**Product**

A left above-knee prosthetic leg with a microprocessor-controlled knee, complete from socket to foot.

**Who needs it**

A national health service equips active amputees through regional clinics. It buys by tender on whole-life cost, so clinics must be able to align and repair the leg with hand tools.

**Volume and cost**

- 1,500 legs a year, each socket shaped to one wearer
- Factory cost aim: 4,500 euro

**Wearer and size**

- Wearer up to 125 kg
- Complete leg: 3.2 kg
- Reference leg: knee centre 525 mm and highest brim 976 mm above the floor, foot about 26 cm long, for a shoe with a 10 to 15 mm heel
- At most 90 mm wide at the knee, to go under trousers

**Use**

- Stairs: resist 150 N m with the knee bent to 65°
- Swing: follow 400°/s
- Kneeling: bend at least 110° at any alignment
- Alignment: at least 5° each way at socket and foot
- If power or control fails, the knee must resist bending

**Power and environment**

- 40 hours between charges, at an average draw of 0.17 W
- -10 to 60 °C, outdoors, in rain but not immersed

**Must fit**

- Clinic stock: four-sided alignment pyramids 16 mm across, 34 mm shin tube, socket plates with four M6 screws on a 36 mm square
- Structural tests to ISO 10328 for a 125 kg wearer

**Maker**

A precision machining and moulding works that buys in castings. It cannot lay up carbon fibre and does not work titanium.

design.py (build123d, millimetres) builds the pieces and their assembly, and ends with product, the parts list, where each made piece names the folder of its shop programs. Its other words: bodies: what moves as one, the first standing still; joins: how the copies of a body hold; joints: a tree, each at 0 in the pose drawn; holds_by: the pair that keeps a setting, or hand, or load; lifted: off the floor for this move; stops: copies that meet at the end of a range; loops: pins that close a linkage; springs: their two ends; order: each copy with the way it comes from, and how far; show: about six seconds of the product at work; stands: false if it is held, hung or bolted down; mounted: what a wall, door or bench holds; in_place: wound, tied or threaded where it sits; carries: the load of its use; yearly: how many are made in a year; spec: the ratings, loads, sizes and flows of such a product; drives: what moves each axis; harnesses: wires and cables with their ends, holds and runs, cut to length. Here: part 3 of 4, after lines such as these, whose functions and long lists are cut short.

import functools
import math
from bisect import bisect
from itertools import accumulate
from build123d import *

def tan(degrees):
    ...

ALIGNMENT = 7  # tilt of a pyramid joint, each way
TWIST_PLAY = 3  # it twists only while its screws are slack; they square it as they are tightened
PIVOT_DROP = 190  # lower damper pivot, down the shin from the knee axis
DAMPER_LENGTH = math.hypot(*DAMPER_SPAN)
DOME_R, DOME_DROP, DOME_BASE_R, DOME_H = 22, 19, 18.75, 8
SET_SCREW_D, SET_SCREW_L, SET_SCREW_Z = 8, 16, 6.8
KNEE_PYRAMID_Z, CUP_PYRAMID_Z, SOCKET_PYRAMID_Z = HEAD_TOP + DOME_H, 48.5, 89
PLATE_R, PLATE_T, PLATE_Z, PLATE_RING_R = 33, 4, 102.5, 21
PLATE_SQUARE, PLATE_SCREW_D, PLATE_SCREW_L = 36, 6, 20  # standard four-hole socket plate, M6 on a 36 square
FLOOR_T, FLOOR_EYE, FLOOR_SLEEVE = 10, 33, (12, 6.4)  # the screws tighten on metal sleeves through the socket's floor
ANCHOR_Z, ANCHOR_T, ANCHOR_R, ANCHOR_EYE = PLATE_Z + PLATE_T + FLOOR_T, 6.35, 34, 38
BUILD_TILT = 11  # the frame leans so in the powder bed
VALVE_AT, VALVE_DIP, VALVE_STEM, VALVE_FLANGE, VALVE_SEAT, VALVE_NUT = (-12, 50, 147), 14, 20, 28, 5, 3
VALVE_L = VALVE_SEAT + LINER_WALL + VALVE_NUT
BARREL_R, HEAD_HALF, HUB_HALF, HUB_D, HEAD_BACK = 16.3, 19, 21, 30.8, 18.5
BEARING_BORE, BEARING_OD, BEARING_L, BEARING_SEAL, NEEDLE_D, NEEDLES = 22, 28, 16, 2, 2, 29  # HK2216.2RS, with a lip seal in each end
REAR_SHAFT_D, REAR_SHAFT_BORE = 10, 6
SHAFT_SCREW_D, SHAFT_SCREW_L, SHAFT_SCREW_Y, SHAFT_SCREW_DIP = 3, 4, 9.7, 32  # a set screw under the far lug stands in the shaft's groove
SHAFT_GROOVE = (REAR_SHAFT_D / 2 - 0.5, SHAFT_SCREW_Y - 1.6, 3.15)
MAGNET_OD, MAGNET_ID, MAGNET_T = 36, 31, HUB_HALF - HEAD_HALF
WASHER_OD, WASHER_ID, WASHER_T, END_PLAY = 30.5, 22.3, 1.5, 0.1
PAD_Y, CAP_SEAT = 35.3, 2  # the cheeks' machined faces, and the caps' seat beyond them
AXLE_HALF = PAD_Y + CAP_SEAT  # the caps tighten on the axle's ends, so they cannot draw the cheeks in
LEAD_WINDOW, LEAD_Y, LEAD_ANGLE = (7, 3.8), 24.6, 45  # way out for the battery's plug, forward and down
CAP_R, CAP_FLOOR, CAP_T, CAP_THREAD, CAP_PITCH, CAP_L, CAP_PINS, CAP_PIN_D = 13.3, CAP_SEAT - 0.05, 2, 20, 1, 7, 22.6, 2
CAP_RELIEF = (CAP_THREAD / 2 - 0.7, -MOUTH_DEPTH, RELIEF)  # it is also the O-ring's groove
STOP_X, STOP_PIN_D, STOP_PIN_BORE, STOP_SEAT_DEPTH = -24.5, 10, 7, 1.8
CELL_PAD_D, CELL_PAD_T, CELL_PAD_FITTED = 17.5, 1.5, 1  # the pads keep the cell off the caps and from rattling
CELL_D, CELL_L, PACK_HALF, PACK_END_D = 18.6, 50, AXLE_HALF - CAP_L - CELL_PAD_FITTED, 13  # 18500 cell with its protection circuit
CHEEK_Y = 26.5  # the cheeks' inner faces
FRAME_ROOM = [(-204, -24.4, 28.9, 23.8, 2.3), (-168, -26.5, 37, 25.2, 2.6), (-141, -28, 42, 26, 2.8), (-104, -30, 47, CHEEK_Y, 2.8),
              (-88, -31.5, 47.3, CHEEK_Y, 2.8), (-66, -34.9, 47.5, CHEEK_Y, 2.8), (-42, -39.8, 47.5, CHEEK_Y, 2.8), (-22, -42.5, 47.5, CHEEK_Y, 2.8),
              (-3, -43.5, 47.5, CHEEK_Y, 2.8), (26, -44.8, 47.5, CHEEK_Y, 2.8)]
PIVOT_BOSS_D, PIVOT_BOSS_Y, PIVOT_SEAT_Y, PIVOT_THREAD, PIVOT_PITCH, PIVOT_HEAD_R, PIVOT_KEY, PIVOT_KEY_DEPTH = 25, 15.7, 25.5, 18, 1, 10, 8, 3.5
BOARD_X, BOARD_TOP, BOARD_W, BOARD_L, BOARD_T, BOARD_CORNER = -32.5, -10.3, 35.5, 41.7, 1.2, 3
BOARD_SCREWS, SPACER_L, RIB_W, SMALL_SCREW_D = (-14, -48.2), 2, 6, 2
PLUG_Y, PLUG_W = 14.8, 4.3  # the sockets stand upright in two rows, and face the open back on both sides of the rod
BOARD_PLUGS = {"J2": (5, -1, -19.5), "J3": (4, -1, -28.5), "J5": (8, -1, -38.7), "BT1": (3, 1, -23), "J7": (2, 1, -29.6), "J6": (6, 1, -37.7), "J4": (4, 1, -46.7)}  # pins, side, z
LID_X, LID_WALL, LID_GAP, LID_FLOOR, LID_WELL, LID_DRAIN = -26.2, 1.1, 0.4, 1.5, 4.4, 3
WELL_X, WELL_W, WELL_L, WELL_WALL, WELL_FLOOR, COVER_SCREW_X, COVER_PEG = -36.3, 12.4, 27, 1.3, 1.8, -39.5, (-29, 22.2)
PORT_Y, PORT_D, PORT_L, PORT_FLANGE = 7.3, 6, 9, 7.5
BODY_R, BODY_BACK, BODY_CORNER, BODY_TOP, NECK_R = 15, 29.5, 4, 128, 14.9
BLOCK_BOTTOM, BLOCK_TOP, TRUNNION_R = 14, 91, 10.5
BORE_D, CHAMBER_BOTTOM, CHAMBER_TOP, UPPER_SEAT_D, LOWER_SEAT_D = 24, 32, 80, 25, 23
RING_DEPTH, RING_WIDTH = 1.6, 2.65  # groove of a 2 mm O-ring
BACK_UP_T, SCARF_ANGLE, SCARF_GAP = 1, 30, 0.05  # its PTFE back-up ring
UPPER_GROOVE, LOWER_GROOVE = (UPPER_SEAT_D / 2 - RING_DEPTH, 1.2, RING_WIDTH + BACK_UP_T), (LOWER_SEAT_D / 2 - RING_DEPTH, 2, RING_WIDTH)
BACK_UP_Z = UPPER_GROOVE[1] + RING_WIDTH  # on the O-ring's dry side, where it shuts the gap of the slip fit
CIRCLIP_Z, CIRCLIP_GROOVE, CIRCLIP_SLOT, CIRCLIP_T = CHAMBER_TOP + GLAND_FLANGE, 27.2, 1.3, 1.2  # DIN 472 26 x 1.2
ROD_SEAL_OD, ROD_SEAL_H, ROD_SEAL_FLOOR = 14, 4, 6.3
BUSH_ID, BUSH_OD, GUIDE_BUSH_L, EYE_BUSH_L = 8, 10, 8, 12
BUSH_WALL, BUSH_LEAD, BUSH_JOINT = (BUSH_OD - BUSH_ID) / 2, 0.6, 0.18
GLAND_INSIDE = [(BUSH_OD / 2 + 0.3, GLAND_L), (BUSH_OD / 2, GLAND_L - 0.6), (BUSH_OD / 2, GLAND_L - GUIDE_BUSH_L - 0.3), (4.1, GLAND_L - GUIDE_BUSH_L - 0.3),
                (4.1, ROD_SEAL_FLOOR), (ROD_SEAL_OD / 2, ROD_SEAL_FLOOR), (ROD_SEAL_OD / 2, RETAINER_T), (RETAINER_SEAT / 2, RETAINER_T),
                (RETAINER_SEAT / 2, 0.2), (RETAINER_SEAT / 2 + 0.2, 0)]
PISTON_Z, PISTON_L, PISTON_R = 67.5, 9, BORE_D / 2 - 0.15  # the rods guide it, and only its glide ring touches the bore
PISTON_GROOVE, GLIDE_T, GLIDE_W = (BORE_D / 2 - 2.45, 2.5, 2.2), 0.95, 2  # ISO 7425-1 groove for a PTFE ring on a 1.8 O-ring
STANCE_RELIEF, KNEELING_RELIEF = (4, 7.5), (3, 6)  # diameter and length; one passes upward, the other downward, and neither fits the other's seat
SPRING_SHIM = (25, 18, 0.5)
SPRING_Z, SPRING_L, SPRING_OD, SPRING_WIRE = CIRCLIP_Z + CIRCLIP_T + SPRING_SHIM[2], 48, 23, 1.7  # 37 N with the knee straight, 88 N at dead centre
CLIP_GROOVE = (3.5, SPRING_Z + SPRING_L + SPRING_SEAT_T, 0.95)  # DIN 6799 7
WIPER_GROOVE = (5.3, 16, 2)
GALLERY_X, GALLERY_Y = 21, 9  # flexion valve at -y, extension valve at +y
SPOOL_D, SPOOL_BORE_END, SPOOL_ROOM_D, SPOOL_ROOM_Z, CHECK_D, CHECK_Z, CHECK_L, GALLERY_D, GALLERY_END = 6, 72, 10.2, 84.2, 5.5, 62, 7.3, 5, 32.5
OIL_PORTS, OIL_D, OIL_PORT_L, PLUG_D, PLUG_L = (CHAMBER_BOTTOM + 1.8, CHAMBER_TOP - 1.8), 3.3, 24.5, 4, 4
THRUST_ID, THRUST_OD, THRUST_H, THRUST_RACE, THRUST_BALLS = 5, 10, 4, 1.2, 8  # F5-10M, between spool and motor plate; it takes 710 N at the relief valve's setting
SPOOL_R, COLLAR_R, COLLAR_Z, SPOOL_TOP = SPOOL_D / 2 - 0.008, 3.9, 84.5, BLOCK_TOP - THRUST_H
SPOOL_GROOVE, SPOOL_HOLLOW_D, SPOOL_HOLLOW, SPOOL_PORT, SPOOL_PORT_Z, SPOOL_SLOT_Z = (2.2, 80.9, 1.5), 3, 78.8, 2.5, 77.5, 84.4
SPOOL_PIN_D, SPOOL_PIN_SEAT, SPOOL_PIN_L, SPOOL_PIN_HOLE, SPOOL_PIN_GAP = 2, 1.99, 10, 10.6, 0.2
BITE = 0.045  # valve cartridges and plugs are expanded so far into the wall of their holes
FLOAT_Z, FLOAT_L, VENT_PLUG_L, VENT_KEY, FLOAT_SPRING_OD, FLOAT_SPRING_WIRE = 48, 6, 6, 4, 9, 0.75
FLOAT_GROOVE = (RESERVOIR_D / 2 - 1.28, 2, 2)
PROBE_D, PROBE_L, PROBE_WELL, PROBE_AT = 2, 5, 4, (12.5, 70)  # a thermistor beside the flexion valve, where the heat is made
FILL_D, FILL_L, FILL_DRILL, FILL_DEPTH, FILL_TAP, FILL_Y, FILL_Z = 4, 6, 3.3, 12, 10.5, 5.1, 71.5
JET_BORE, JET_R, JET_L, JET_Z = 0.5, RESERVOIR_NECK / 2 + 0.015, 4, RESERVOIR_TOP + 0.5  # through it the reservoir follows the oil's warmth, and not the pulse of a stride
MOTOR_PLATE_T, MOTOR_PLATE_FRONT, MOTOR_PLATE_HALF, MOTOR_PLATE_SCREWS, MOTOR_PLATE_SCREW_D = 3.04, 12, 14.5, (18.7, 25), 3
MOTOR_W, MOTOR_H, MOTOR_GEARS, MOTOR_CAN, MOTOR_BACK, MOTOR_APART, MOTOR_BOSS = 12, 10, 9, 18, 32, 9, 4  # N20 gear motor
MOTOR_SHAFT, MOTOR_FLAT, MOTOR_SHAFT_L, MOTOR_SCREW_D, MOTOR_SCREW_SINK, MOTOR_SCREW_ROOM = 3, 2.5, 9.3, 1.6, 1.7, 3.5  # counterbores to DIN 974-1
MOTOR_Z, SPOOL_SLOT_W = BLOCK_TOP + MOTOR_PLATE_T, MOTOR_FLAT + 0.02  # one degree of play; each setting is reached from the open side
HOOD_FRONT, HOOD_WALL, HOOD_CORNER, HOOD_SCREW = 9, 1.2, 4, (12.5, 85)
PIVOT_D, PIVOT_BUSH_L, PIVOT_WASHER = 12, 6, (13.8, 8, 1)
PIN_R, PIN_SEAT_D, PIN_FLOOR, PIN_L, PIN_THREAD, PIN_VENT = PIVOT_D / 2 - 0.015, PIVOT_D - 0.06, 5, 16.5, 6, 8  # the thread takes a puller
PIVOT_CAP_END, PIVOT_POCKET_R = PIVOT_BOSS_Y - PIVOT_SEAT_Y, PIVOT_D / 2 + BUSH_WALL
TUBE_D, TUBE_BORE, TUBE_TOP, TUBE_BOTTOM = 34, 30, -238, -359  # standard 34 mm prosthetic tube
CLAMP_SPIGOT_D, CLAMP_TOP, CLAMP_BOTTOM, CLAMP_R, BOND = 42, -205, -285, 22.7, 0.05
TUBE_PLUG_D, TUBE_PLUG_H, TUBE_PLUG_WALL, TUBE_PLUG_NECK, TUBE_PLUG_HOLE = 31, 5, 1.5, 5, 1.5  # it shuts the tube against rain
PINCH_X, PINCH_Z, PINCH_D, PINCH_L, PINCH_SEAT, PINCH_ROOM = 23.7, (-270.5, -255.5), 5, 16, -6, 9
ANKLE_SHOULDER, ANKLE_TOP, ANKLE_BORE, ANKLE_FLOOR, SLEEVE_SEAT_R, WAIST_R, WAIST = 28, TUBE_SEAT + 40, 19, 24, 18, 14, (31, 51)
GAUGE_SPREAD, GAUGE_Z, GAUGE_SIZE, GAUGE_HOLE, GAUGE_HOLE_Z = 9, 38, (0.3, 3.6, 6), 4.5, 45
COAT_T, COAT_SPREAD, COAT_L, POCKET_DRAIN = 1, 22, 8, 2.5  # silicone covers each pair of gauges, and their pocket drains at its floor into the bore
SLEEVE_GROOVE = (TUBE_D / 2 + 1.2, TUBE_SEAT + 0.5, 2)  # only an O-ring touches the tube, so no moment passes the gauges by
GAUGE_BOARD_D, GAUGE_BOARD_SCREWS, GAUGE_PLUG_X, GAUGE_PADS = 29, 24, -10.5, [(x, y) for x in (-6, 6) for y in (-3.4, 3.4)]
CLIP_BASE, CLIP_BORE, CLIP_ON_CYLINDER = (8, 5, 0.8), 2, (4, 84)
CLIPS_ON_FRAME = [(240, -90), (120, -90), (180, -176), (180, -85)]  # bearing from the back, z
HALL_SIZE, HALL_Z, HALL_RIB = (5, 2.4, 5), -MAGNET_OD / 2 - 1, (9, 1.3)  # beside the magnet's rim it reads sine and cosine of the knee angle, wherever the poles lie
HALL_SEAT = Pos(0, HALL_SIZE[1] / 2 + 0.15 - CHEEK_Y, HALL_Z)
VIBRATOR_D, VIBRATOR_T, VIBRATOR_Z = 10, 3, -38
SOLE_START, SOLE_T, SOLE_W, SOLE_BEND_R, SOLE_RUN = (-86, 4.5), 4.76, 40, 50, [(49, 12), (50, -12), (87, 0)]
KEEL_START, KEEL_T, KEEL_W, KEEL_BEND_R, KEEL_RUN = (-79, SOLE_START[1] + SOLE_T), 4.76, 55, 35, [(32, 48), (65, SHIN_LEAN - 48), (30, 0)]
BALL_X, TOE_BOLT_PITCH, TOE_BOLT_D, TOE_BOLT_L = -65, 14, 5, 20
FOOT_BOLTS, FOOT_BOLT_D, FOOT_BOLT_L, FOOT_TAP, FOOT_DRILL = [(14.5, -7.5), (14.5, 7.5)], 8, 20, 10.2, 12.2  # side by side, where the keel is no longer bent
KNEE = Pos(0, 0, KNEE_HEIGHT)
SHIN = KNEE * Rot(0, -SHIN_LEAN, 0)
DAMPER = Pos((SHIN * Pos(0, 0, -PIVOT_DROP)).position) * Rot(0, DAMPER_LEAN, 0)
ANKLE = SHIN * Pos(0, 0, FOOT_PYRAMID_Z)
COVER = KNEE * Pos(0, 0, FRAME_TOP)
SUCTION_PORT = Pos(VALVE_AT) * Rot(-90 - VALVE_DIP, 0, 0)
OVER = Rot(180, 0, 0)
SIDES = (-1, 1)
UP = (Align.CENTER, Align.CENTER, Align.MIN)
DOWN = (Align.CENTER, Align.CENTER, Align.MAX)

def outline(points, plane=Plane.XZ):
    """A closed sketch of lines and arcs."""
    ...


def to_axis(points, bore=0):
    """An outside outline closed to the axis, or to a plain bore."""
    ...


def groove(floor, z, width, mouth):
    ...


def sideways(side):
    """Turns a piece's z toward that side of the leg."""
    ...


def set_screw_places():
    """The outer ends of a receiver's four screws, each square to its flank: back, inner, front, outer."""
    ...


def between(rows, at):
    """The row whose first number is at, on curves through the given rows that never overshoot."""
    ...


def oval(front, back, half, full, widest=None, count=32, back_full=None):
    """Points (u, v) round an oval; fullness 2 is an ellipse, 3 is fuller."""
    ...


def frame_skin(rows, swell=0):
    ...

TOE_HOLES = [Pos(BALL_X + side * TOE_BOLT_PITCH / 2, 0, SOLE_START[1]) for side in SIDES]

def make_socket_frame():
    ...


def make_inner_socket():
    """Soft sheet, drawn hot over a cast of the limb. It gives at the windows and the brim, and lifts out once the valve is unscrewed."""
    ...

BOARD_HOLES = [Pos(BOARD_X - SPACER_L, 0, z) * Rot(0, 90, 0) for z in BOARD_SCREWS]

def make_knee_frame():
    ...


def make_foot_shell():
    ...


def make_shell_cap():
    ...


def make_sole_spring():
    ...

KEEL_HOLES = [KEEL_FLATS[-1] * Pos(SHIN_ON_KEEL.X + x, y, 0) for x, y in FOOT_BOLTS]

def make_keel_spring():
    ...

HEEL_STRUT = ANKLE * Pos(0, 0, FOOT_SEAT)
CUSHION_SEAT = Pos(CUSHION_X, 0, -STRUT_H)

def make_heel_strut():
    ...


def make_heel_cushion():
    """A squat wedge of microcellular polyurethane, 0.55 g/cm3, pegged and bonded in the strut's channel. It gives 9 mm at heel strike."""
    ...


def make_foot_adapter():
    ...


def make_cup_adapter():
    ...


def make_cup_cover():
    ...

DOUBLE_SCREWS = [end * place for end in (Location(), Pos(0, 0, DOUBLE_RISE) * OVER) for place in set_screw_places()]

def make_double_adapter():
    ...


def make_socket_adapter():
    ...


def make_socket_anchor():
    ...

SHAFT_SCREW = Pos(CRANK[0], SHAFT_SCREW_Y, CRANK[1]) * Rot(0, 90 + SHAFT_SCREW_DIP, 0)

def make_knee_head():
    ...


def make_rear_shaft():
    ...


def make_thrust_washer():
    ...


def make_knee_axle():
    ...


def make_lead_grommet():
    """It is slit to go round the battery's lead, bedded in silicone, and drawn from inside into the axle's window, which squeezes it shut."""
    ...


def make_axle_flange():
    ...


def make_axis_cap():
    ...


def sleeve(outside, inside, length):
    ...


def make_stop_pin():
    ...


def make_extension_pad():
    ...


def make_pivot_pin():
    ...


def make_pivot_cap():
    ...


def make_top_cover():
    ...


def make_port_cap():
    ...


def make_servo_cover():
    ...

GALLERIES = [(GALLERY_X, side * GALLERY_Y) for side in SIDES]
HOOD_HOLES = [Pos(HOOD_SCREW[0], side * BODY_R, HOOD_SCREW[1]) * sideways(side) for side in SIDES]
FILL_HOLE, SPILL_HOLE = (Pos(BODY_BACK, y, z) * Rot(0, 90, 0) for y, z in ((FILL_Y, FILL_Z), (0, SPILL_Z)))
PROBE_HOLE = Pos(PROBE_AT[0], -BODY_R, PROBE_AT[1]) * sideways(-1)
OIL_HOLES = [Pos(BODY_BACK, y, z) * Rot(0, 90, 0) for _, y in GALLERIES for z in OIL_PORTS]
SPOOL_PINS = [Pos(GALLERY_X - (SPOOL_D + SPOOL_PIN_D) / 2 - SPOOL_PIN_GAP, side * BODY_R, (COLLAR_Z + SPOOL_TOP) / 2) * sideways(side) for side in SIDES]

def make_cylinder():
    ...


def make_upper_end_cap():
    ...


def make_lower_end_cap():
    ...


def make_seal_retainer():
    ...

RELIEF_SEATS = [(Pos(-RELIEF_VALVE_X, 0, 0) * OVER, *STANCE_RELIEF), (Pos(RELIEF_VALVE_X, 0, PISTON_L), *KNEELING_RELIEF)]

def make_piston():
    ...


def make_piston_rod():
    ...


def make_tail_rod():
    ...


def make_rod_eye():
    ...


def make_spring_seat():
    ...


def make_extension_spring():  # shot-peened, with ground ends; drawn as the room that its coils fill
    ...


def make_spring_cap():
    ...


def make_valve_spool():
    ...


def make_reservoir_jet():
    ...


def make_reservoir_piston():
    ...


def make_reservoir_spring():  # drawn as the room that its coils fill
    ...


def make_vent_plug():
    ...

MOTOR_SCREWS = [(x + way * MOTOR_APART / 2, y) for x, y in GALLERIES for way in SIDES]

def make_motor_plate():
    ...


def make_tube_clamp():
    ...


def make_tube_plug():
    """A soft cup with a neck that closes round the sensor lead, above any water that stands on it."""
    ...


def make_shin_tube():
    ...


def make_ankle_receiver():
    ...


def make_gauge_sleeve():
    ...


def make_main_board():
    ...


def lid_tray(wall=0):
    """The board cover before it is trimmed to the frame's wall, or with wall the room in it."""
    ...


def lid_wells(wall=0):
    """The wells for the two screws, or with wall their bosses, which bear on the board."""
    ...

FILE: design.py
def make_board_cover():  # a bead of silicone seals its rim to the frame, and the plugs go in with contact grease
    with BuildPart() as cover:
        add(lid_tray())
        add(lid_tray(LID_WALL), mode=Mode.SUBTRACT)
        add(frame_skin([(z, front + LID_GAP, back, half - LID_GAP, full) for z, front, back, half, full in FRAME_ROOM]), mode=Mode.INTERSECT)
        with BuildSketch(Plane.YZ.offset(BOARD_X - SPACER_L + LID_GAP)):  # notches for the rib
            Rectangle(RIB_W + 2 * LID_GAP, 4 * BOARD_L)
        extrude(amount=-15, taper=-2, mode=Mode.SUBTRACT)
        with BuildSketch(Plane.YZ.offset(BOARD_X)):  # the lower one lets dew and the beeper's sound out
            with Locations((0, BOARD_TOP - BOARD_L)):
                Rectangle(LID_DRAIN, 10)
        extrude(amount=-SPACER_L, taper=-2, mode=Mode.SUBTRACT)
        add(lid_wells(0.9))
        add(lid_tray(), mode=Mode.INTERSECT)
        add(lid_wells(), mode=Mode.SUBTRACT)
        with BuildSketch(Plane.YZ.offset(LID_X)):
            for pins, side, z in BOARD_PLUGS.values():
                with Locations((side * PLUG_Y, z)):
                    RectangleRounded(PLUG_W + 2 * LID_GAP, pins + 2 + 2 * LID_GAP, LID_GAP)
            with Locations(*[(0, z) for z in BOARD_SCREWS]):
                Circle(SMALL_SCREW_D / 2 + 0.2)
        extrude(amount=BOARD_X - LID_X, mode=Mode.SUBTRACT)
    return cover.part


def make_gauge_board():
    with BuildPart() as board:
        Cylinder(GAUGE_BOARD_D / 2, BOARD_T, align=UP)
        with GridLocations(0, GAUGE_BOARD_SCREWS, 1, 2):
            Hole(SMALL_SCREW_D / 2 + 0.1)
    return board.part


# ---- Bought parts

def screw(d, length, head, key, socket):
    """A screw whose head is an outline from the shank up to its top face."""
    tip = min(0.12 * d, 0.6)
    with BuildPart() as part:
        revolve(to_axis([(d / 2 - tip, -length), (d / 2, tip - length), *head]), Axis.Z)
        with BuildSketch(Plane.XY.offset(head[-1][1])):
            RegularPolygon(key / 2, 6, major_radius=False)
        extrude(amount=-socket, mode=Mode.SUBTRACT)
    return part.part


def make_cap_screw(d, length):  # ISO 4762
    across, key = {1.6: (3, 1.5), 2: (3.8, 1.5), 3: (5.5, 2.5), 5: (8.5, 4), 8: (13, 6)}[d]
    return screw(d, length, [(d / 2, 0), (across / 2, 0), (across / 2, 0.9 * d), (across / 2 - 0.08 * d, d)], key, 0.55 * d)


def make_countersunk_screw(d, length):  # ISO 10642
    return screw(d, length, [(d / 2, -0.62 * d), (1.12 * d, 0)], {5: 3, 6: 4}[d], 0.44 * d)


def make_set_screw(d, length):  # ISO 4026
    return screw(d, length, [(d / 2, 0)], d / 2, 0.39 * length)


def make_fill_screw():
    return screw(FILL_D, FILL_L, [(FILL_D / 2, 0), (3.8, 0), (3.8, 0.4), (1.6, 2.2, -4)], 2.5, 1.4)


def make_lock_nut():  # ISO 7040 M5
    with BuildPart() as nut:
        with BuildSketch():
            RegularPolygon(4, 6, major_radius=False)
        extrude(amount=6.2)
        revolve(to_axis([(3.9, 0), (4.7, 0.5), (4.7, 4.2), (3.9, 4.7), (3.75, 4.7), (3.2, 6.2)], TOE_BOLT_D), Axis.Z, mode=Mode.INTERSECT)
    return nut.part


def make_dowel(d, length):  # ISO 2338 and ISO 8734
    with BuildPart() as pin:
        Cylinder(d / 2, length, align=UP)
        chamfer(pin.edges().filter_by(GeomType.CIRCLE), 0.1 * d)
    return pin.part


def make_o_ring(bore, cord):
    with BuildPart() as ring:
        Torus((bore + cord) / 2, cord / 2)
    return ring.part


def make_back_up_ring():  # it opens at its scarf cut to pass over the end cap
    with BuildPart() as ring:
        Cylinder(UPPER_SEAT_D / 2, BACK_UP_T, align=UP)
        Hole(UPPER_GROOVE[0])
        with Locations((UPPER_GROOVE[0], 0, BACK_UP_T / 2)):
            Box(4 * RING_DEPTH, 4 * BACK_UP_T, SCARF_GAP, rotation=(SCARF_ANGLE, 0, 0), mode=Mode.SUBTRACT)
    return ring.part


def make_bearing_cup():
    with BuildPart() as cup:
        Cylinder(BEARING_OD / 2, BEARING_L)
        fillet(cup.edges().filter_by(GeomType.CIRCLE), 0.8)
        Cylinder(BEARING_BORE / 2 + NEEDLE_D, BEARING_L - 2, mode=Mode.SUBTRACT)
        Hole(BEARING_BORE / 2 + 0.2 * NEEDLE_D)
    return cup.part


def make_bearing_needles():
    middle, room = (BEARING_BORE + NEEDLE_D) / 2, BEARING_L - 2 - 2 * BEARING_SEAL
    with BuildPart() as needles:
        Cylinder(middle + 0.25 * NEEDLE_D, room - 0.2)
        Hole(middle - 0.2 * NEEDLE_D)
        with PolarLocations(middle, NEEDLES):
            Cylinder(NEEDLE_D / 2 - 0.01, room - 1.4)
    return needles.part


def make_bearing_seal():
    """It lies behind the cup's rim, with its lip toward the weather."""
    bore, end = BEARING_BORE / 2, BEARING_L / 2 - 1
    with BuildPart() as seal:
        revolve(outline([(bore + NEEDLE_D, end - BEARING_SEAL), (bore + NEEDLE_D, end), (bore + 1.3, end), (bore + 1.1, end - 1.1), (bore + 0.3, end - 0.1),
                         (bore - 0.25, end - 0.4), (bore + 0.7, end - BEARING_SEAL)]), Axis.Z)
    return seal.part


def make_thrust_race():
    """The standing washer of a thrust ball bearing, with its balls and cage."""
    middle, ball = (THRUST_OD + THRUST_ID) / 4, THRUST_H - 2 * THRUST_RACE
    with BuildPart() as race:
        Cylinder(THRUST_OD / 2, THRUST_RACE, align=DOWN)
        with Locations((0, 0, 0.02 - THRUST_H / 2)):
            Cylinder(THRUST_OD / 2 - 0.1, ball / 3)
            with PolarLocations(middle, THRUST_BALLS):
                Sphere(ball / 2)
        Hole(THRUST_ID / 2 + 0.1)
    return race.part


def make_wrapped_bush(bore, length):  # as fitted; it is sold oversize for an H7 bore
    with BuildPart() as bush:
        Cylinder(bore / 2 + BUSH_WALL, length, align=UP)
        chamfer(bush.edges().filter_by(GeomType.CIRCLE), BUSH_LEAD, BUSH_LEAD * tan(20), reference=bush.faces().filter_by(GeomType.CYLINDER)[0])
        Cylinder(bore / 2, 3 * length, mode=Mode.SUBTRACT)
        chamfer(bush.edges().filter_by(GeomType.CIRCLE).filter_by(lambda e: abs(e.radius - bore / 2) < 0.01), 0.2 * BUSH_WALL)
        with Locations((0, -bore / 2, 0)):
            Box(BUSH_JOINT, bore, 3 * length, mode=Mode.SUBTRACT)
    return bush.part


def make_rod_seal():
    shares = [(0.5, 0.55), (0.3, 1), (0.12, 1), (0, 0.82), (0.05, 0.4), (0.02, 0.06), (0.07, 0), (0.93, 0), (0.98, 0.06), (0.95, 0.4), (1, 0.82), (0.88, 1), (0.7, 1)]
    wide = (ROD_SEAL_OD - BUSH_ID) / 2
    with BuildPart() as seal:  # as fitted: the heel on z = 0, the lips open toward the oil
        with BuildSketch(Plane.XZ) as section:
            Polygon(*[(BUSH_ID / 2 + u * wide, v * ROD_SEAL_H) for u, v in shares], align=None)
            fillet(section.vertices().sort_by_distance(((BUSH_ID + wide) / 2, ROD_SEAL_H / 2))[0], 0.1 * wide)
        revolve(axis=Axis.Z)
    return seal.part


def make_circlip():
    outer = CIRCLIP_GROOVE / 2
    with BuildPart() as ring:
        with BuildSketch():
            Circle(outer)
            with Locations((0, -0.5)):
                Circle(outer - 2.2, mode=Mode.SUBTRACT)
            with Locations((-4.6, -10.2), (4.6, -10.2)):
                Circle(2.1)
                Circle(1, mode=Mode.SUBTRACT)
            Rectangle(5.2, 2 * outer, align=(Align.CENTER, Align.MAX), mode=Mode.SUBTRACT)
        extrude(amount=CIRCLIP_T)
    return ring.part


def make_e_clip():
    with BuildPart() as clip:
        with BuildSketch():
            Circle(7)
            Circle(CLIP_GROOVE[0], mode=Mode.SUBTRACT)
            Rectangle(10, 5.8, align=(Align.MIN, Align.CENTER), mode=Mode.SUBTRACT)
        extrude(amount=0.9)
    return clip.part


def cartridge(d, length, inlet, outlet):
    """A valve that passes oil toward +z; its ball and spring are undrawn."""
    with BuildPart() as valve:
        revolve(outline([(inlet / 2, 0), (d / 2 - 0.2, 0), (d / 2 + BITE, 0.5), (d / 2 + BITE, length - 0.5), (d / 2 - 0.2, length),
                         (outlet / 2, length), (outlet / 2, 2.2), (inlet / 2, 1.5)]), Axis.Z)
    return valve.part


def make_check_valve():
    return cartridge(CHECK_D, CHECK_L, 2.4, 3.8)


def make_relief_valve(d, length):  # drawn shut
    with BuildPart() as valve:
        add(cartridge(d, length, 1, d / 2 + 0.4))
        with Locations((0, 0, 2.2)):
            Sphere(0.9)
    return valve.part


def make_oil_plug():
    with BuildPart() as plug:
        Cylinder(PLUG_D / 2 + BITE, PLUG_L, align=DOWN)
        Cylinder(1.4, 0.6, align=DOWN, mode=Mode.SUBTRACT)
    return plug.part


def make_valve_motor():
    with BuildPart() as motor:
        Box(MOTOR_W, MOTOR_H, MOTOR_GEARS, align=UP)
        with BuildSketch(Plane.XY.offset(MOTOR_GEARS)):
            Circle(MOTOR_W / 2)
            Rectangle(MOTOR_W + 1, MOTOR_H, mode=Mode.INTERSECT)
        extrude(amount=MOTOR_CAN)
        Cylinder(3.8, MOTOR_BACK, align=UP)  # encoder
        Cylinder(MOTOR_BOSS / 2, 0.8, align=DOWN)
        Cylinder(MOTOR_SHAFT / 2 + 0.03, 9.2, mode=Mode.SUBTRACT)
        with GridLocations(MOTOR_APART, 0, 2, 1):
            Cylinder(MOTOR_SCREW_D / 2, 2.4, align=UP, mode=Mode.SUBTRACT)
    return motor.part


def make_motor_shaft():
    with BuildPart() as shaft:
        with Locations((0, 0, 4.5)):
            Cylinder(MOTOR_SHAFT / 2, MOTOR_SHAFT_L + 4.5, align=DOWN)
        with Locations((0, MOTOR_FLAT - MOTOR_SHAFT / 2, -1)):
            Box(MOTOR_SHAFT, MOTOR_SHAFT, MOTOR_SHAFT_L, align=(Align.CENTER, Align.MIN, Align.MAX), mode=Mode.SUBTRACT)
    return shaft.part


def make_battery():
    with BuildPart() as pack:
        with Locations((0, 0, -PACK_HALF)):
            Cylinder(CELL_D / 2, CELL_L, align=UP)
        fillet(pack.edges().filter_by(GeomType.CIRCLE), 0.8)
        Cylinder(PACK_END_D / 2, PACK_HALF, align=UP)
    return pack.part


def make_cell_pad():
    with BuildPart() as pad:
        Cylinder(CELL_PAD_D / 2, CELL_PAD_T, align=UP)
    return pad.part


def make_port():
    with BuildPart() as port:
        Cylinder(PORT_D / 2, PORT_L, align=DOWN)
        Cylinder(PORT_FLANGE / 2, 1, align=UP)
        Cylinder(1.5, 12, mode=Mode.SUBTRACT)
    return port.part


def make_chip(size):
    with BuildPart() as chip:
        Box(*size)
    return chip.part


def make_strain_gauge():
    thick, wide, long = GAUGE_SIZE
    with BuildPart() as foil:
        Box(TUBE_D, wide, long, align=(Align.MIN, Align.CENTER, Align.CENTER))
        Cylinder(WAIST_R + thick, long, mode=Mode.INTERSECT)
        Cylinder(WAIST_R + 0.02, long, mode=Mode.SUBTRACT)
    return foil.part


def make_gauge_coat():
    with BuildPart() as coat:
        revolve(Rot(0, 0, -COAT_SPREAD) * groove(WAIST_R, -COAT_L / 2, COAT_L, WAIST_R + COAT_T), Axis.Z, 2 * COAT_SPREAD)
        for side in SIDES:
            with BuildPart(mode=Mode.SUBTRACT):
                Box(TUBE_D, *GAUGE_SIZE[1:], rotation=(0, 0, side * GAUGE_SPREAD), align=(Align.MIN, Align.CENTER, Align.CENTER))
                Cylinder(WAIST_R + GAUGE_SIZE[0], COAT_L, mode=Mode.INTERSECT)
    return coat.part


def make_vibrator():
    with BuildPart() as coin:
        Cylinder(VIBRATOR_D / 2, VIBRATOR_T, align=DOWN)
    return coin.part


def make_cable_clip():
    with BuildPart() as clip:
        Box(*CLIP_BASE, align=UP)
        with BuildSketch(Plane.YZ):
            with Locations((0, CLIP_BASE[2] + CLIP_BORE / 2)):
                Circle(CLIP_BORE / 2 + 0.6)
        extrude(amount=2, both=True)
        with Locations((0, 0, CLIP_BASE[2] + CLIP_BORE / 2 + 0.01)):
            Cylinder(CLIP_BORE / 2, 4, rotation=(0, 90, 0), mode=Mode.SUBTRACT)
            Box(4, 0.4, CLIP_BORE, align=UP, mode=Mode.SUBTRACT)
    return clip.part


def make_suction_valve():
    with BuildPart() as valve:
        revolve(to_axis([(VALVE_STEM / 2, -VALVE_L), (VALVE_STEM / 2, 0), (VALVE_FLANGE / 2, 0), (VALVE_FLANGE / 2, 4), (VALVE_FLANGE / 2 - 2, 6, -2), (7, 6), (7, 10), (5, 12, -2)], 3), Axis.Z)
    return valve.part


def make_valve_nut():
    with BuildPart() as nut:
        revolve(to_axis([(VALVE_FLANGE / 2, 0), (VALVE_FLANGE / 2, 0.5), (VALVE_STEM / 2 + 1.5, VALVE_NUT, -VALVE_NUT)], VALVE_STEM), Axis.Z)
    return nut.part


def on_frame_wall(bearing, z):
    """A place on the frame's inner wall: x runs up the wall, z stands off it."""
    def wall(turn, height):
        return Vector(*oval(*between(FRAME_ROOM, height)[1:], 0, 360)[turn], height)

    left, right, up = wall(bearing - 5, z), wall(bearing + 5, z), wall(bearing, z + 4) - wall(bearing, z - 4)
    return SHIN * Plane((left + right) / 2, up, up.cross(right - left)).offset(BOND).location


CLIPS = [*[DAMPER * Pos(CLIP_ON_CYLINDER[0], side * BODY_R, CLIP_ON_CYLINDER[1]) * sideways(side) * Rot(0, 0, 90) for side in SIDES], *[on_frame_wall(*at) for at in CLIPS_ON_FRAME]]
MAIN_BOARD = SHIN * Plane((BOARD_X, 0, 0), x_dir=(0, 1, 0), z_dir=(1, 0, 0)).location
GAUGES = [Rot(0, 0, 90 - 90 * end + end * side * GAUGE_SPREAD) * Pos(0, 0, GAUGE_Z) for end in SIDES for side in SIDES]

if __name__ == "__main__":
    on_knee, on_cup, on_socket = (KNEE * Pos(0, 0, z) for z in (KNEE_PYRAMID_Z, CUP_PYRAMID_Z, SOCKET_PYRAMID_Z))
    upper_cap, lower_cap = DAMPER * Pos(0, 0, CHAMBER_TOP), DAMPER * Pos(0, 0, CHAMBER_BOTTOM) * OVER
    eye, reservoir = DAMPER * Pos(0, 0, DAMPER_LENGTH), DAMPER * Pos(GALLERY_X, 0, 0)
    valves = [DAMPER * Pos(x, y, 0) for x, y in GALLERIES]
    axle = SHIN * sideways(1) * Rot(0, 0, 180 - LEAD_ANGLE)
    bearings = [KNEE * sideways(side) * Pos(0, 0, HUB_HALF - BEARING_L / 2 - 0.2) for side in SIDES]
    pivots = [SHIN * Pos(0, side * PIVOT_SEAT_Y, -PIVOT_DROP) * sideways(side) for side in SIDES]
    middle = lambda cut: Pos(0, 0, cut[1] + cut[2] / 2)
    set_screw, port, check_valve, floor_sleeve = make_set_screw(SET_SCREW_D, SET_SCREW_L), make_port(), make_check_valve(), sleeve(*FLOOR_SLEEVE, FLOOR_T)
    cup, needles, washer, flange, cap, pad = make_bearing_cup(), make_bearing_needles(), make_thrust_washer(), make_axle_flange(), make_axis_cap(), make_extension_pad()
    pivot_pin, pivot_cap, pivot_bush, pivot_washer = make_pivot_pin(), make_pivot_cap(), make_wrapped_bush(PIVOT_D, PIVOT_BUSH_L), sleeve(*PIVOT_WASHER)
    guide_bush, rod_seal, oil_plug = make_wrapped_bush(BUSH_ID, GUIDE_BUSH_L), make_rod_seal(), make_oil_plug()
    bearing_seal, cap_ring, gauge_coat = make_bearing_seal(), make_o_ring(18.5, 1), make_gauge_coat()
    spool, spool_ring, motor, motor_shaft = make_valve_spool(), make_o_ring(4.2, 1), make_valve_motor(), make_motor_shaft()
    thrust_race, thrust_ring, spool_pin = make_thrust_race(), sleeve(THRUST_OD - 0.2, THRUST_ID, THRUST_RACE), make_dowel(SPOOL_PIN_D, SPOOL_PIN_L)
    socket_screw, toe_bolt, toe_nut = make_countersunk_screw(PLATE_SCREW_D, PLATE_SCREW_L), make_countersunk_screw(TOE_BOLT_D, TOE_BOLT_L), make_lock_nut()
    foot_bolt, pinch_screw, plate_screw = make_cap_screw(FOOT_BOLT_D, FOOT_BOLT_L), make_cap_screw(PINCH_D, PINCH_L), make_cap_screw(MOTOR_PLATE_SCREW_D, 8)
    motor_screw, short_screw, board_screw, lid_screw = make_cap_screw(MOTOR_SCREW_D, 3), *[make_cap_screw(SMALL_SCREW_D, length) for length in (5, 6, 8)]
    spacer, gauge, retainer, clip, cell_pad = sleeve(4, 2.2, SPACER_L), make_strain_gauge(), make_seal_retainer(), make_cable_clip(), make_cell_pad()
    board_posts = [*[SHIN * at for at in BOARD_HOLES], *[ANKLE * Pos(0, side * GAUGE_BOARD_SCREWS / 2, ANKLE_TOP) for side in SIDES]]
    assembly = Compound(children=[
        KNEE * make_inner_socket(),  # Inner socket-1
        KNEE * Rot(-BUILD_TILT, 0, 0) * make_socket_frame(),  # Socket frame-1
        KNEE * SUCTION_PORT * make_suction_valve(),  # Suction valve-1
        KNEE * SUCTION_PORT * Pos(0, 0, VALVE_NUT - VALVE_L) * OVER * make_valve_nut(),  # Valve nut-1
        KNEE * Pos(0, 0, ANCHOR_Z) * make_socket_anchor(),  # Socket anchor-1

        *[KNEE * Pos(0, 0, PLATE_Z + PLATE_T) * at * floor_sleeve for at in GridLocations(PLATE_SQUARE, PLATE_SQUARE, 2, 2)],  # Floor sleeve
        *[KNEE * Pos(0, 0, PLATE_Z) * at * OVER * socket_screw for at in GridLocations(PLATE_SQUARE, PLATE_SQUARE, 2, 2)],  # Socket screw
        on_socket * OVER * make_socket_adapter(),  # Socket adapter-1
        on_cup * make_double_adapter(),  # Double adapter-1
        *[on_cup * at * set_screw for at in DOUBLE_SCREWS],  # Adapter set screw
        on_knee * make_cup_adapter(),  # Cup adapter-1
        on_knee * make_cup_cover(),  # Cup cover-1
        *[on_knee * at * set_screw for at in set_screw_places()],  # Knee set screw
        KNEE * make_knee_head(),  # Knee head-1
        *[at * cup for at in bearings],  # Knee bearing cup
        *[at * needles for at in bearings],  # Knee bearing needles
        *[at * end * bearing_seal for at in bearings for end in (Location(), OVER)],  # Knee bearing seal
        KNEE * sideways(-1) * Pos(0, 0, HEAD_HALF) * sleeve(MAGNET_OD, MAGNET_ID, MAGNET_T),  # Encoder magnet-1
        eye * sideways(1) * make_rear_shaft(),  # Rear shaft-1
        KNEE * SHAFT_SCREW * Pos(0, 0, SHAFT_GROOVE[0] + SHAFT_SCREW_L) * make_set_screw(SHAFT_SCREW_D, SHAFT_SCREW_L),  # Shaft set screw-1
        SHIN * make_knee_frame(),  # Knee frame-1
        axle * make_knee_axle(),  # Knee axle-1
        axle * make_battery(),  # Battery-1
        axle * Pos(0, 0, LEAD_Y) * make_lead_grommet(),  # Lead grommet-1
        *[SHIN * sideways(side) * Pos(0, 0, AXLE_HALF - CAP_L - CELL_PAD_T) * cell_pad for side in SIDES],  # Insulating pad
        *[SHIN * sideways(side) * Pos(0, 0, HUB_HALF + END_PLAY) * washer for side in SIDES],  # Thrust washer
        *[SHIN * sideways(side) * Pos(0, 0, PAD_Y) * flange for side in SIDES],  # Axle flange
        *[SHIN * sideways(side) * Pos(0, 0, AXLE_HALF) * Rot(0, 0, 90) * cap for side in SIDES],  # Axis cap
        *[SHIN * sideways(side) * Pos(0, 0, AXLE_HALF) * middle(CAP_RELIEF) * cap_ring for side in SIDES],  # Axis cap O-ring
        SHIN * sideways(1) * Pos(STOP_X, 0, 0) * make_stop_pin(),  # Stop pin-1
        *[SHIN * sideways(side) * Pos(STOP_X, 0, 0.5) * pad for side in SIDES],  # Extension pad
        COVER * make_top_cover(),  # Top cover-1
        COVER * make_port_cap(),  # Port cap-1
        COVER * Pos(WELL_X, -PORT_Y, WELL_FLOOR) * port,  # Charging socket-1
        COVER * Pos(WELL_X, PORT_Y, WELL_FLOOR) * port,  # Programming socket-1
        COVER * Pos(COVER_SCREW_X, 0, WELL_FLOOR) * short_screw,  # Top cover screw-1
        MAIN_BOARD * make_main_board(),  # Main board-1
        ANKLE * Pos(0, 0, ANKLE_TOP + SPACER_L) * make_gauge_board(),  # Gauge board-1
        *[at * spacer for at in board_posts],  # Board spacer
        *[at * Pos(0, 0, SPACER_L + BOARD_T) * board_screw for at in board_posts[2:]],  # Board screw
        SHIN * make_board_cover(),  # Board cover-1
        *[at * Pos(0, 0, SPACER_L + BOARD_T + LID_FLOOR) * lid_screw for at in board_posts[:2]],  # Board cover screw
        SHIN * HALL_SEAT * make_chip(HALL_SIZE),  # Knee angle encoder-1
        SHIN * Pos(0, CHEEK_Y - BOND, VIBRATOR_Z) * sideways(1) * make_vibrator(),  # Vibrator-1
        *[at * clip for at in CLIPS],  # Cable clip
        *[at * pivot_cap for at in pivots],  # Pivot cap
        *[at * Pos(0, 0, PIVOT_CAP_END) * Rot(0, 0, 90) * pivot_bush for at in pivots],  # Pivot bush
        *[at * Pos(0, 0, PIVOT_CAP_END + PIVOT_BUSH_L) * pivot_washer for at in pivots],  # Pivot washer
        DAMPER * make_cylinder(),  # Cylinder-1
        *[DAMPER * sideways(side) * Pos(0, 0, PIN_FLOOR) * pivot_pin for side in SIDES],  # Pivot pin
        DAMPER * PROBE_HOLE * Pos(0, 0, -PROBE_WELL) * make_dowel(PROBE_D, PROBE_L),  # Oil thermistor-1
        upper_cap * make_upper_end_cap(),  # Upper end cap-1
        lower_cap * make_lower_end_cap(),  # Lower end cap-1
        upper_cap * Pos(0, 0, BACK_UP_Z - RING_WIDTH / 2) * make_o_ring(21.5, 2),  # Upper cap O-ring-1
        upper_cap * Pos(0, 0, BACK_UP_Z) * make_back_up_ring(),  # Back-up ring-1
        lower_cap * middle(LOWER_GROOVE) * make_o_ring(19.5, 2),  # Lower cap O-ring-1
        *[at * Pos(0, 0, GLAND_INSIDE[2][1]) * guide_bush for at in (upper_cap, lower_cap)],  # Guide bush
        *[at * Pos(0, 0, ROD_SEAL_FLOOR) * OVER * rod_seal for at in (upper_cap, lower_cap)],  # Rod seal
        *[at * retainer for at in (upper_cap, lower_cap)],  # Seal retainer
        DAMPER * Pos(0, 0, CIRCLIP_Z) * make_circlip(),  # Circlip-1
        DAMPER * Pos(0, 0, CIRCLIP_Z + CIRCLIP_T) * sleeve(*SPRING_SHIM),  # Spring shim-1
        DAMPER * Pos(0, 0, SPRING_Z) * make_extension_spring(),  # Extension spring-1
        DAMPER * Pos(0, 0, BODY_TOP) * make_spring_cap(),  # Spring cap-1
        DAMPER * Pos(0, 0, BODY_TOP) * middle(WIPER_GROOVE) * make_o_ring(7.5, 1.5),  # Wiper O-ring-1
        DAMPER * make_piston_rod(),  # Piston rod-1
        DAMPER * make_tail_rod(),  # Tail rod-1
        DAMPER * Pos(0, 0, PISTON_Z) * make_piston(),  # Piston-1
        DAMPER * Pos(0, 0, PISTON_Z) * middle(PISTON_GROOVE) * make_o_ring(18.8, 1.8),  # Piston O-ring-1
        DAMPER * Pos(0, 0, PISTON_Z - GLIDE_W / 2) * middle(PISTON_GROOVE) * sleeve(BORE_D, BORE_D - 2 * GLIDE_T, GLIDE_W),  # Glide ring-1
        DAMPER * Pos(0, 0, PISTON_Z) * RELIEF_SEATS[0][0] * OVER * make_relief_valve(*STANCE_RELIEF),  # Relief valve-1
        DAMPER * Pos(0, 0, PISTON_Z) * RELIEF_SEATS[1][0] * OVER * make_relief_valve(*KNEELING_RELIEF),  # Kneeling relief valve-1
        DAMPER * Pos(0, 0, SPRING_Z + SPRING_L) * make_spring_seat(),  # Spring seat-1
        DAMPER * Pos(0, 0, CLIP_GROOVE[1]) * make_e_clip(),  # E-clip-1
        eye * make_rod_eye(),  # Rod eye-1
        eye * sideways(1) * Rot(0, 0, 90) * Pos(0, 0, -EYE_BUSH_L / 2) * make_wrapped_bush(REAR_SHAFT_D, EYE_BUSH_L),  # Eye bush-1
        valves[0] * Pos(0, 0, CHECK_Z) * check_valve,  # Check valve-1
        valves[1] * Pos(0, 0, CHECK_Z + CHECK_L) * OVER * check_valve,  # Check valve-2
        *[DAMPER * at * oil_plug for at in OIL_HOLES],  # Oil plug
        DAMPER * FILL_HOLE * make_fill_screw(),  # Fill screw-1
        *[at * spool for at in valves],  # Valve spool
        *[at * middle(SPOOL_GROOVE) * spool_ring for at in valves],  # Spool O-ring
        *[at * Pos(0, 0, SPOOL_TOP) * thrust_ring for at in valves],  # Spool bearing ring
        *[at * Pos(0, 0, BLOCK_TOP) * thrust_race for at in valves],  # Spool bearing race
        *[DAMPER * at * OVER * spool_pin for at in SPOOL_PINS],  # Spool stop pin
        DAMPER * Pos(0, 0, BLOCK_TOP) * make_motor_plate(),  # Motor plate-1
        *[at * Pos(0, 0, MOTOR_Z) * motor for at in valves],  # Valve motor
        *[at * Pos(0, 0, MOTOR_Z) * motor_shaft for at in valves],  # Motor shaft
        *[DAMPER * Pos(x, y, BLOCK_TOP + MOTOR_SCREW_SINK) * OVER * motor_screw for x, y in MOTOR_SCREWS],  # Motor screw
        *[DAMPER * Pos(x, 0, MOTOR_Z) * plate_screw for x in MOTOR_PLATE_SCREWS],  # Motor plate screw
        DAMPER * make_servo_cover(),  # Servo cover-1
        *[DAMPER * at * Pos(0, 0, HOOD_WALL + 0.25) * short_screw for at in HOOD_HOLES],  # Servo cover screw
        reservoir * Pos(0, 0, JET_Z) * make_reservoir_jet(),  # Reservoir jet-1
        reservoir * Pos(0, 0, FLOAT_Z) * make_reservoir_piston(),  # Reservoir piston-1
        reservoir * Pos(0, 0, FLOAT_Z) * middle(FLOAT_GROOVE) * make_o_ring(7.2, 1.5),  # Reservoir O-ring-1
        reservoir * Pos(0, 0, BLOCK_BOTTOM + VENT_PLUG_L) * make_reservoir_spring(),  # Reservoir spring-1
        reservoir * Pos(0, 0, BLOCK_BOTTOM) * make_vent_plug(),  # Vent plug-1
        SHIN * make_tube_clamp(),  # Tube clamp-1
        SHIN * Pos(0, 0, TUBE_TOP) * make_tube_plug(),  # Tube plug-1
        *[SHIN * Pos(PINCH_X, PINCH_SEAT, z) * sideways(-1) * pinch_screw for z in PINCH_Z],  # Pinch screw
        SHIN * make_shin_tube(),  # Shin tube-1
        ANKLE * make_ankle_receiver(),  # Ankle receiver-1
        ANKLE * make_gauge_sleeve(),  # Gauge sleeve-1
        ANKLE * middle(SLEEVE_GROOVE) * make_o_ring(33.5, 1.5),  # Sleeve O-ring-1
        *[ANKLE * at * gauge for at in GAUGES],  # Strain gauge
        *[ANKLE * Pos(0, 0, GAUGE_Z) * Rot(0, 0, turn) * gauge_coat for turn in (180, 0)],  # Gauge coat
        *[ANKLE * at * set_screw for at in set_screw_places()],  # Foot set screw
        ANKLE * make_foot_adapter(),  # Foot adapter-1
        *[at * OVER * foot_bolt for at in KEEL_HOLES],  # Foot bolt
        make_keel_spring(),  # Keel spring-1
        make_sole_spring(),  # Sole spring-1
        *[at * OVER * toe_bolt for at in TOE_HOLES],  # Toe bolt
        *[at * Pos(0, 0, SOLE_T + KEEL_T) * toe_nut for at in TOE_HOLES],  # Toe nut
        HEEL_STRUT * make_heel_strut(),  # Heel strut-1
        HEEL_STRUT * CUSHION_SEAT * make_heel_cushion(),  # Heel cushion-1
        make_foot_shell(),  # Foot shell-1
        make_shell_cap(),  # Shell cap-1
    ])


def point(place, x=0, y=0, z=0):
    return [round(v, 3) for v in (place * Pos(x, y, z)).position]


def way(place, x, y, z):
    return [round(v, 5) for v in ((place * Pos(x, y, z)).position - place.position).normalized()]


def made(name, material, finish, **more):
    return {name: {"folder": name.lower().replace(" ", "_"), "material": material, "finish": finish, **more}}


def bought(name, what, material=None, finish=None, grams=None, **more):
    return {name: {"bought": what, **{k: v for k, v in dict(material=material, finish=finish, grams=grams).items() if v}, **more}}


def thread(male, d, pitch, start, end):
    along_z = lambda p: list(p) if isinstance(p, tuple) else [0, 0, p]
    return {"male": male, "d": d, "pitch": pitch, "from": along_z(start), "to": along_z(end)}


def copies(name, count, first=1):
    return [f"{name}-{k}" for k in range(first, first + count)]


def put(names, side=None, travel=30):
    return {"put": [names] if isinstance(names, str) else names, **({"from": side, "travel": travel} if side else {})}


def group(name, *work):
    return {"group": name, "steps": list(work)}


def each_side(name, travel):
    return [put(f"{name}-{k + 1}", [0, side, 0], travel) for k, side in enumerate(SIDES)]


def set_screws_in(name, place, places):
    return [put(f"{name}-{k + 1}", way(place * at, 0, 0, 1), 20) for k, at in places]


def alignment(name, receiver, on, moves):
    """A pyramid joint, locked in use. With its four set screws backed off the receiver tilts on the dome, or comes off it.
    The fitter's hand, not its weight, keeps the foot on meanwhile; the screws get thread lock after fitting"""
    place, pyramid, set_screws = PYRAMID_JOINTS[name]
    screws = [f"{name} screw {k + 1}" for k in range(4)]
    return [{"name": f"{name} alignment", "type": "ball", "on": on, "moves": moves, "at": point(place, z=-DOME_DROP), "axis": way(place, 0, 0, 1),
             "range": {"tilt": [-ALIGNMENT, ALIGNMENT], "lean": [-ALIGNMENT, ALIGNMENT], "turn": [-TWIST_PLAY, TWIST_PLAY]}, "lifts_off": True,
             "after": {s: BACK_OFF for s in screws}, "holds_by": [set_screws[0], pyramid]},
            *[{"name": s, "type": "screw", "on": receiver, "moves": s, "at": point(place * at), "axis": way(place * at, 0, 0, 1), "pitch": 1.25, "range": [0, RIGHT_OUT], "comes_out": True}
              for s, at in zip(screws, set_screw_places())]]


OIL_BAR = 250  # the relief valve's setting, 10.05 kN in the rod: 185 N m at a knee bent to 60 degrees, 144 at 70, 96 at 80
KNEELING_BAR = 100  # past dead centre the knee pulls the rod; the second relief valve keeps that to 4 kN, 340 MPa in the rod's thread relief
WEARER = 1230  # 125 kg
BACK_OFF, RIGHT_OUT = 3 * 360, 15 * 360  # turns of a set screw
AL6, AL7 = "aluminium 6061-T6", "aluminium 7075-T6"
STAINLESS = "stainless steel 420"  # rods are tempered to 34 HRC, and yield at 850 MPa
PYRAMID_STEEL = "stainless steel 17-4PH"  # hardened, it yields at about 1000 MPa; it stays unplated, as plating could make it brittle
SILVER, GREY, SLATE, SKIN, PALE = "aluminium", "#8a9296 anodised aluminium", "#788286 anodised aluminium", "#d39f6f plastic", "#c9cbcb plastic"
Z_UP, Z_DOWN = [0, 0, 1], [0, 0, -1]
SHIN_UP, SHIN_DOWN, SHIN_BACK = way(SHIN, 0, 0, 1), way(SHIN, 0, 0, -1), way(SHIN, 1, 0, 0)
ROD_UP, ROD_DOWN, ROD_BACK = way(DAMPER, 0, 0, 1), way(DAMPER, 0, 0, -1), way(DAMPER, 1, 0, 0)
PYRAMID_JOINTS = {"knee": (KNEE * Pos(0, 0, KNEE_PYRAMID_Z), "Knee head-1", copies("Knee set screw", 4)),
                  "cup": (KNEE * Pos(0, 0, CUP_PYRAMID_Z), "Cup adapter-1", copies("Adapter set screw", 4)),
                  "socket": (KNEE * Pos(0, 0, SOCKET_PYRAMID_Z) * OVER, "Socket adapter-1", copies("Adapter set screw", 4, 5)),
                  "foot": (ANKLE, "Foot adapter-1", copies("Foot set screw", 4))}
ROD = ["Piston rod-1", "Tail rod-1", "Piston-1", "Piston O-ring-1", "Glide ring-1", "Relief valve-1", "Kneeling relief valve-1", "Spring seat-1", "E-clip-1", "Rod eye-1", "Eye bush-1"]
BEARING = "sealed drawn cup needle bearing HK2216.2RS, 22 x 28 x 16, greased"
MOTOR = "micro metal gear motor N20, 3 V, 150 rpm, 100:1, 0.02 N m, stalls at 0.08 N m and 0.6 A, with magnetic encoder and leads"
THRUST = "miniature thrust ball bearing F5-10M, 5 x 10 x 4"
LINED = "mild steel strip with sintered bronze and PTFE lining"


def lead(copy, place, at, out, row, pitch=0.9):
    return {"on": copy, "by": "lead", "at": point(place, *at), "out": way(place, *out), "row": way(place, *row), "pitch": pitch}


def plug(ref, board="Main board-1", **more):
    return {"board": board, "ref": ref, **more}


def taped(copy, place, at, along):
    return {"by": "tape", "on": copy, "at": point(place, *at), "along": way(place, *along)}


def clipped(number, **more):
    return {"by": f"Cable clip-{number}", "at": point(CLIPS[number - 1], z=CLIP_BASE[2] + CLIP_BORE / 2), "along": way(CLIPS[number - 1], 1, 0, 0), **more}


def led(place, *points):
    return [point(place, *p) for p in points]


def wires(size, *cores, unit="unit", first=1):
    """Cores are (net, colour, amps), in the order of the plug's pins."""
    return [[net, f"board.{first + k}", f"{unit}.{k + 1}", f"{size} {colour}", amps] for k, (net, colour, amps) in enumerate(cores)]


def motor_lead(name, number, side, ref):
    """It leaves the servo cover beside the cylinder, and hangs in a U that takes up the damper's swing."""
    net = name[0]
    return {"name": f"{name} motor lead", "after": "@pivot 2",
            "ends": {"unit": lead(f"Valve motor-{number}", DAMPER, (GALLERY_X - 3.1, side * (GALLERY_Y + 2.2), MOTOR_Z + MOTOR_BACK - 2.5), (-3.1, side * 1.2, 0), (0, 0, 1), 0.7),
                     "board": plug(ref, keyed="it reaches only the socket on its own side")},
            "holds": {"cylinder": clipped(number), "wall": clipped(number + 2)},
            "runs": [["unit", 51, *led(DAMPER, (9, side * 13.4, 121.5), (3.5, side * 16, 114)), "cylinder", 70, *led(SHIN, (11, side * 18, -121), (-1, side * 20, -126), (-14, side * 22, -113)),
                      "wall", 65, *led(SHIN, (-15, side * 23, -58), (-15, side * 19, -42)), "board"]],
            "wires": wires("AWG32 flex", (f"{net}1", "red", 0.25), (f"{net}2", "white", 0.25), ("+3V3", "blue", 0.01), (f"{net}A", "yellow", 0.001), (f"{net}B", "green", 0.001), ("GND", "black", 0.01))}


def with_thermistor(harness):
    """The oil thermistor's two wires loop into the clip on the cylinder, and share the motor's plug."""
    harness["ends"]["heat"] = lead("Oil thermistor-1", DAMPER * PROBE_HOLE, (0, 0, PROBE_L - PROBE_WELL), (0, 0, 1), (1, 0, 0), 0.7)
    harness["runs"].append(["heat", 38, *led(DAMPER, (11.5, -20, 77), (10.5, -19.5, 88), (7, -18.5, 93)), "cylinder"])
    harness["wires"] += wires("AWG32 flex", ("HEAT", "orange", 0.001), ("GND", "black", 0.001), unit="heat", first=len(harness["wires"]) + 1)
    return harness


def gauge_lead(k):
    """It runs round the measuring section to a hole at the side, where silicone holds it off the edges."""
    pad_x, pad_y = GAUGE_PADS[k]
    end, side = math.copysign(1, pad_x), math.copysign(1, pad_y)
    return {"name": f"Gauge lead {k + 1}", "after": "Gauge board-1",
            "ends": {"unit": lead(f"Strain gauge-{k + 1}", ANKLE * GAUGES[k], (WAIST_R + 0.45, 0, COAT_L / 2), (0.4, 0, 1), (0, 1, 0)),
                     "board": plug(f"R{k + 1}", "Gauge board-1", out=SHIN_DOWN)},
            "holds": {"hole": {"by": "glue", "on": "Ankle receiver-1", "at": point(ANKLE, end * 1.1, side * 11.5, GAUGE_HOLE_Z), "along": way(ANKLE, 0, -side, 0)}},
            "runs": [["unit", 29, *led(ANKLE, (end * 13.2, side * 8.3, GAUGE_HOLE_Z - 1), (end * 5, side * 15.6, GAUGE_HOLE_Z)),
                      "hole", 54, *led(ANKLE, (end * 1.5, side * 6, GAUGE_HOLE_Z + 4), (pad_x, pad_y, ANKLE_TOP - 9)), "board"]],
            "wires": wires("AWG36 PTFE", *[(net, colour, 0.002) for net, colour in zip(BRIDGE[k], ("red", "white"))])}


def inline(out, mate):
    """The sensor tube's coupling lies in the tube; both leads have the slack to bring it into reach when the tube is drawn."""
    return {"by": "PicoBlade 4", "at": point(SHIN, 0, 0, -268), "out": way(SHIN, 0, 0, out), "row": [0, 1, 0], "body": "shin", "mates": mate, "after": "@sensor tube"}


# Rails: +5V from the charging socket, 0.55 A, to the charger; VBAT from the cell, 3.7 V, fused at 1.1 A, to both motor bridges and the regulator;
# +3V3 from the regulator, 0.25 A, to processors, sensors and vibrator.
# Flexion motor and encoder: bridge U6 and valve processor U2, by J5. Extension motor and encoder: bridge U3 and U2, by J6.
# Knee angle: main processor U1, by J3. Ankle moment: gauge bridge and amplifier on the gauge board, to U1 by J4. Vibrator: Q1, by J7.
# Oil temperature: thermistor to U2, by J5. From 75 C beeper and vibrator warn; at 85 C the knee goes to high damping until it has cooled.
# There is no stop button: at a fault or a low cell the flexion valve is set to high damping. Should the cell drop out, a 0.47 F reserve
# on VBAT (1.2 J, against 0.35 J for one closing) keeps processors, bridges and beeper alive until it is.
BRIDGE = [["+3V3", "S+"], ["S-", "GND"], ["S+", "GND"], ["+3V3", "S-"]]  # two gauges in front, two behind
MOMENT_CORES = [("+3V3", "red", 0.005), ("GND", "black", 0.005), ("MOMENT", "white", 0.001), ("ZERO", "green", 0.001)]
HARNESSES = [
    {"name": "Battery lead", "after": "Battery-1",
     "ends": {"unit": lead("Battery-1", SHIN * Rot(0, -LEAD_ANGLE, 0), (-PACK_END_D / 2, LEAD_Y, 0), (-1, 0, 0), (0, 0, 1)), "board": plug("BT1", by="JST SH 3", amps=1, mm2=0.09, fitted_in_place=True)},
     "runs": [{"via": ["unit", 38, *led(SHIN, (-12, 24.4, -13), (-18.5, 22.5, -20), (-21.5, 17, -23)), "board"], "cover": "sleeve"}],
     "wires": wires("AWG28 PTFE", ("CELL", "red", 0.7), ("GND", "black", 0.7), ("NTC", "yellow", 0.001))},
    {"name": "Knee angle lead", "after": "Knee angle encoder-1",
     "ends": {"unit": lead("Knee angle encoder-1", SHIN * HALL_SEAT, (0, 0.7, -HALL_SIZE[2] / 2), (0, 0, -1), (1, 0, 0), 1),
              "board": plug("J3", keyed="it reaches no other socket of four pins")},
     "holds": {"wall": taped("Knee frame-1", SHIN, (-7, -25.4, -29), (-0.5, 0, -1))},
     "runs": [["unit", 12, "wall", 27, *led(SHIN, (-13, -23.5, -33), (-20.5, -17.5, -30)), "board"]],
     "wires": wires("AWG32 flex", ("+3V3", "red", 0.006), ("GND", "black", 0.006), ("SDA", "white", 0.001), ("SCL", "green", 0.001))},
    {"name": "Vibrator lead", "after": "Vibrator-1",
     "ends": {"unit": lead("Vibrator-1", SHIN, (-VIBRATOR_D / 2, CHEEK_Y - VIBRATOR_T / 2, VIBRATOR_Z), (-1, 0, 0), (0, 0, 1)), "board": plug("J7")},
     "runs": [["unit", 28, *led(SHIN, (-13, 23.5, -36), (-20.5, 17.5, -31)), "board"]],
     "wires": wires("AWG32 flex", ("+3V3", "red", 0.07), ("SHAKE", "blue", 0.07))},
    {"name": "Port leads", "after": "@top cover",
     "ends": {"charge": lead("Charging socket-1", COVER, (WELL_X, -PORT_Y, WELL_FLOOR - PORT_L), (0, 0, -1), (0, 1, 0), 1.5),
              "data": lead("Programming socket-1", COVER, (WELL_X, PORT_Y, WELL_FLOOR - PORT_L), (0, 0, -1), (1, 0, 0), 1.2), "board": plug("J2")},
     "holds": {"fork": {"at": point(SHIN, -34.5, -14, 2), "along": way(SHIN, 0, -1, -0.7)}},
     "runs": [["charge", 13, "fork"], ["data", 26, *led(SHIN, (-33.3, 1, 5), (-33.3, -6, 4)), "fork"], ["fork", 42, *led(SHIN, (-32, -19.5, -4.5), (-25, -21.5, -7), (-22, -21.5, -14), (-22, -17, -19.5)), "board"]],
     "wires": [*wires("AWG30 flex", ("+5V", "red", 0.55), ("GND", "black", 0.55), unit="charge"),
               *wires("AWG32 flex", ("TX", "white", 0.003), ("RX", "green", 0.003), ("GND", "black", 0.003), unit="data", first=3)]},
    with_thermistor(motor_lead("Flexion", 1, -1, "J5")),
    motor_lead("Extension", 2, 1, "J6"),
    {"name": "Sensor tube lead", "after": "Gauge board-1",
     "ends": {"unit": inline(1, "Knee sensor lead.unit"), "board": plug("J1", "Gauge board-1")},
     "runs": [{"via": ["unit", 100, *led(SHIN, (2, 1, -250), (4, 6, -243), (2, 11, -252), (-6, 8, -290)), "board"], "cover": "twisted"}],
     "wires": wires("AWG32 flex", *MOMENT_CORES)},
    {"name": "Knee sensor lead", "after": "Cable clip-6",
     "ends": {"unit": inline(-1, "Sensor tube lead.unit"), "board": plug("J4", fitted_in_place=True, keyed="it reaches no other socket of four pins")},
     "holds": {"plug": {"by": "Tube plug-1", "at": point(SHIN, z=TUBE_TOP + TUBE_PLUG_H + 2), "along": SHIN_UP}, "low": clipped(5), "high": clipped(6)},
     "runs": [{"via": ["unit", 85, *led(SHIN, (0, -5, -288), (-2, -10, -275), (-3, -7, -252)), "plug", 65, *led(SHIN, (-8, 0, -217), (-15.5, 0, -203)), "low", 92, "high", 55,
                       *led(SHIN, (-28, 12, -66), (-21, 19.5, -54)), "board"], "cover": "twisted"}],
     "wires": wires("AWG32 flex", *MOMENT_CORES)},
    *[gauge_lead(k) for k in range(len(GAUGES))],
]

product = {
    "name": "Above-knee prosthetic leg with microprocessor-controlled hydraulic knee",
    "yearly": 1500,
    "pieces": {
        **made("Inner socket", "LDPE", "#b7c6d1 plastic"),
        **made("Socket frame", "PA12", "#1f2224 paint"),
        **made("Socket anchor", AL7, SILVER),
        **made("Socket adapter", PYRAMID_STEEL, "stainless steel"),
        **made("Double adapter", AL7, "#dcdedf anodised aluminium"),
        **made("Cup adapter", PYRAMID_STEEL, "stainless steel"),
        **made("Cup cover", "ASA", "#a4a6a5 plastic"),
        **made("Knee head", PYRAMID_STEEL, "stainless steel"),
        **made("Rear shaft", STAINLESS, "stainless steel"),
        **made("Knee frame", "aluminium A356", "#404345 paint",
               threads=[thread(False, PIVOT_THREAD, PIVOT_PITCH, (0, side * PIVOT_SEAT_Y, -PIVOT_DROP), (0, side * PIVOT_BOSS_Y, -PIVOT_DROP)) for side in SIDES]),
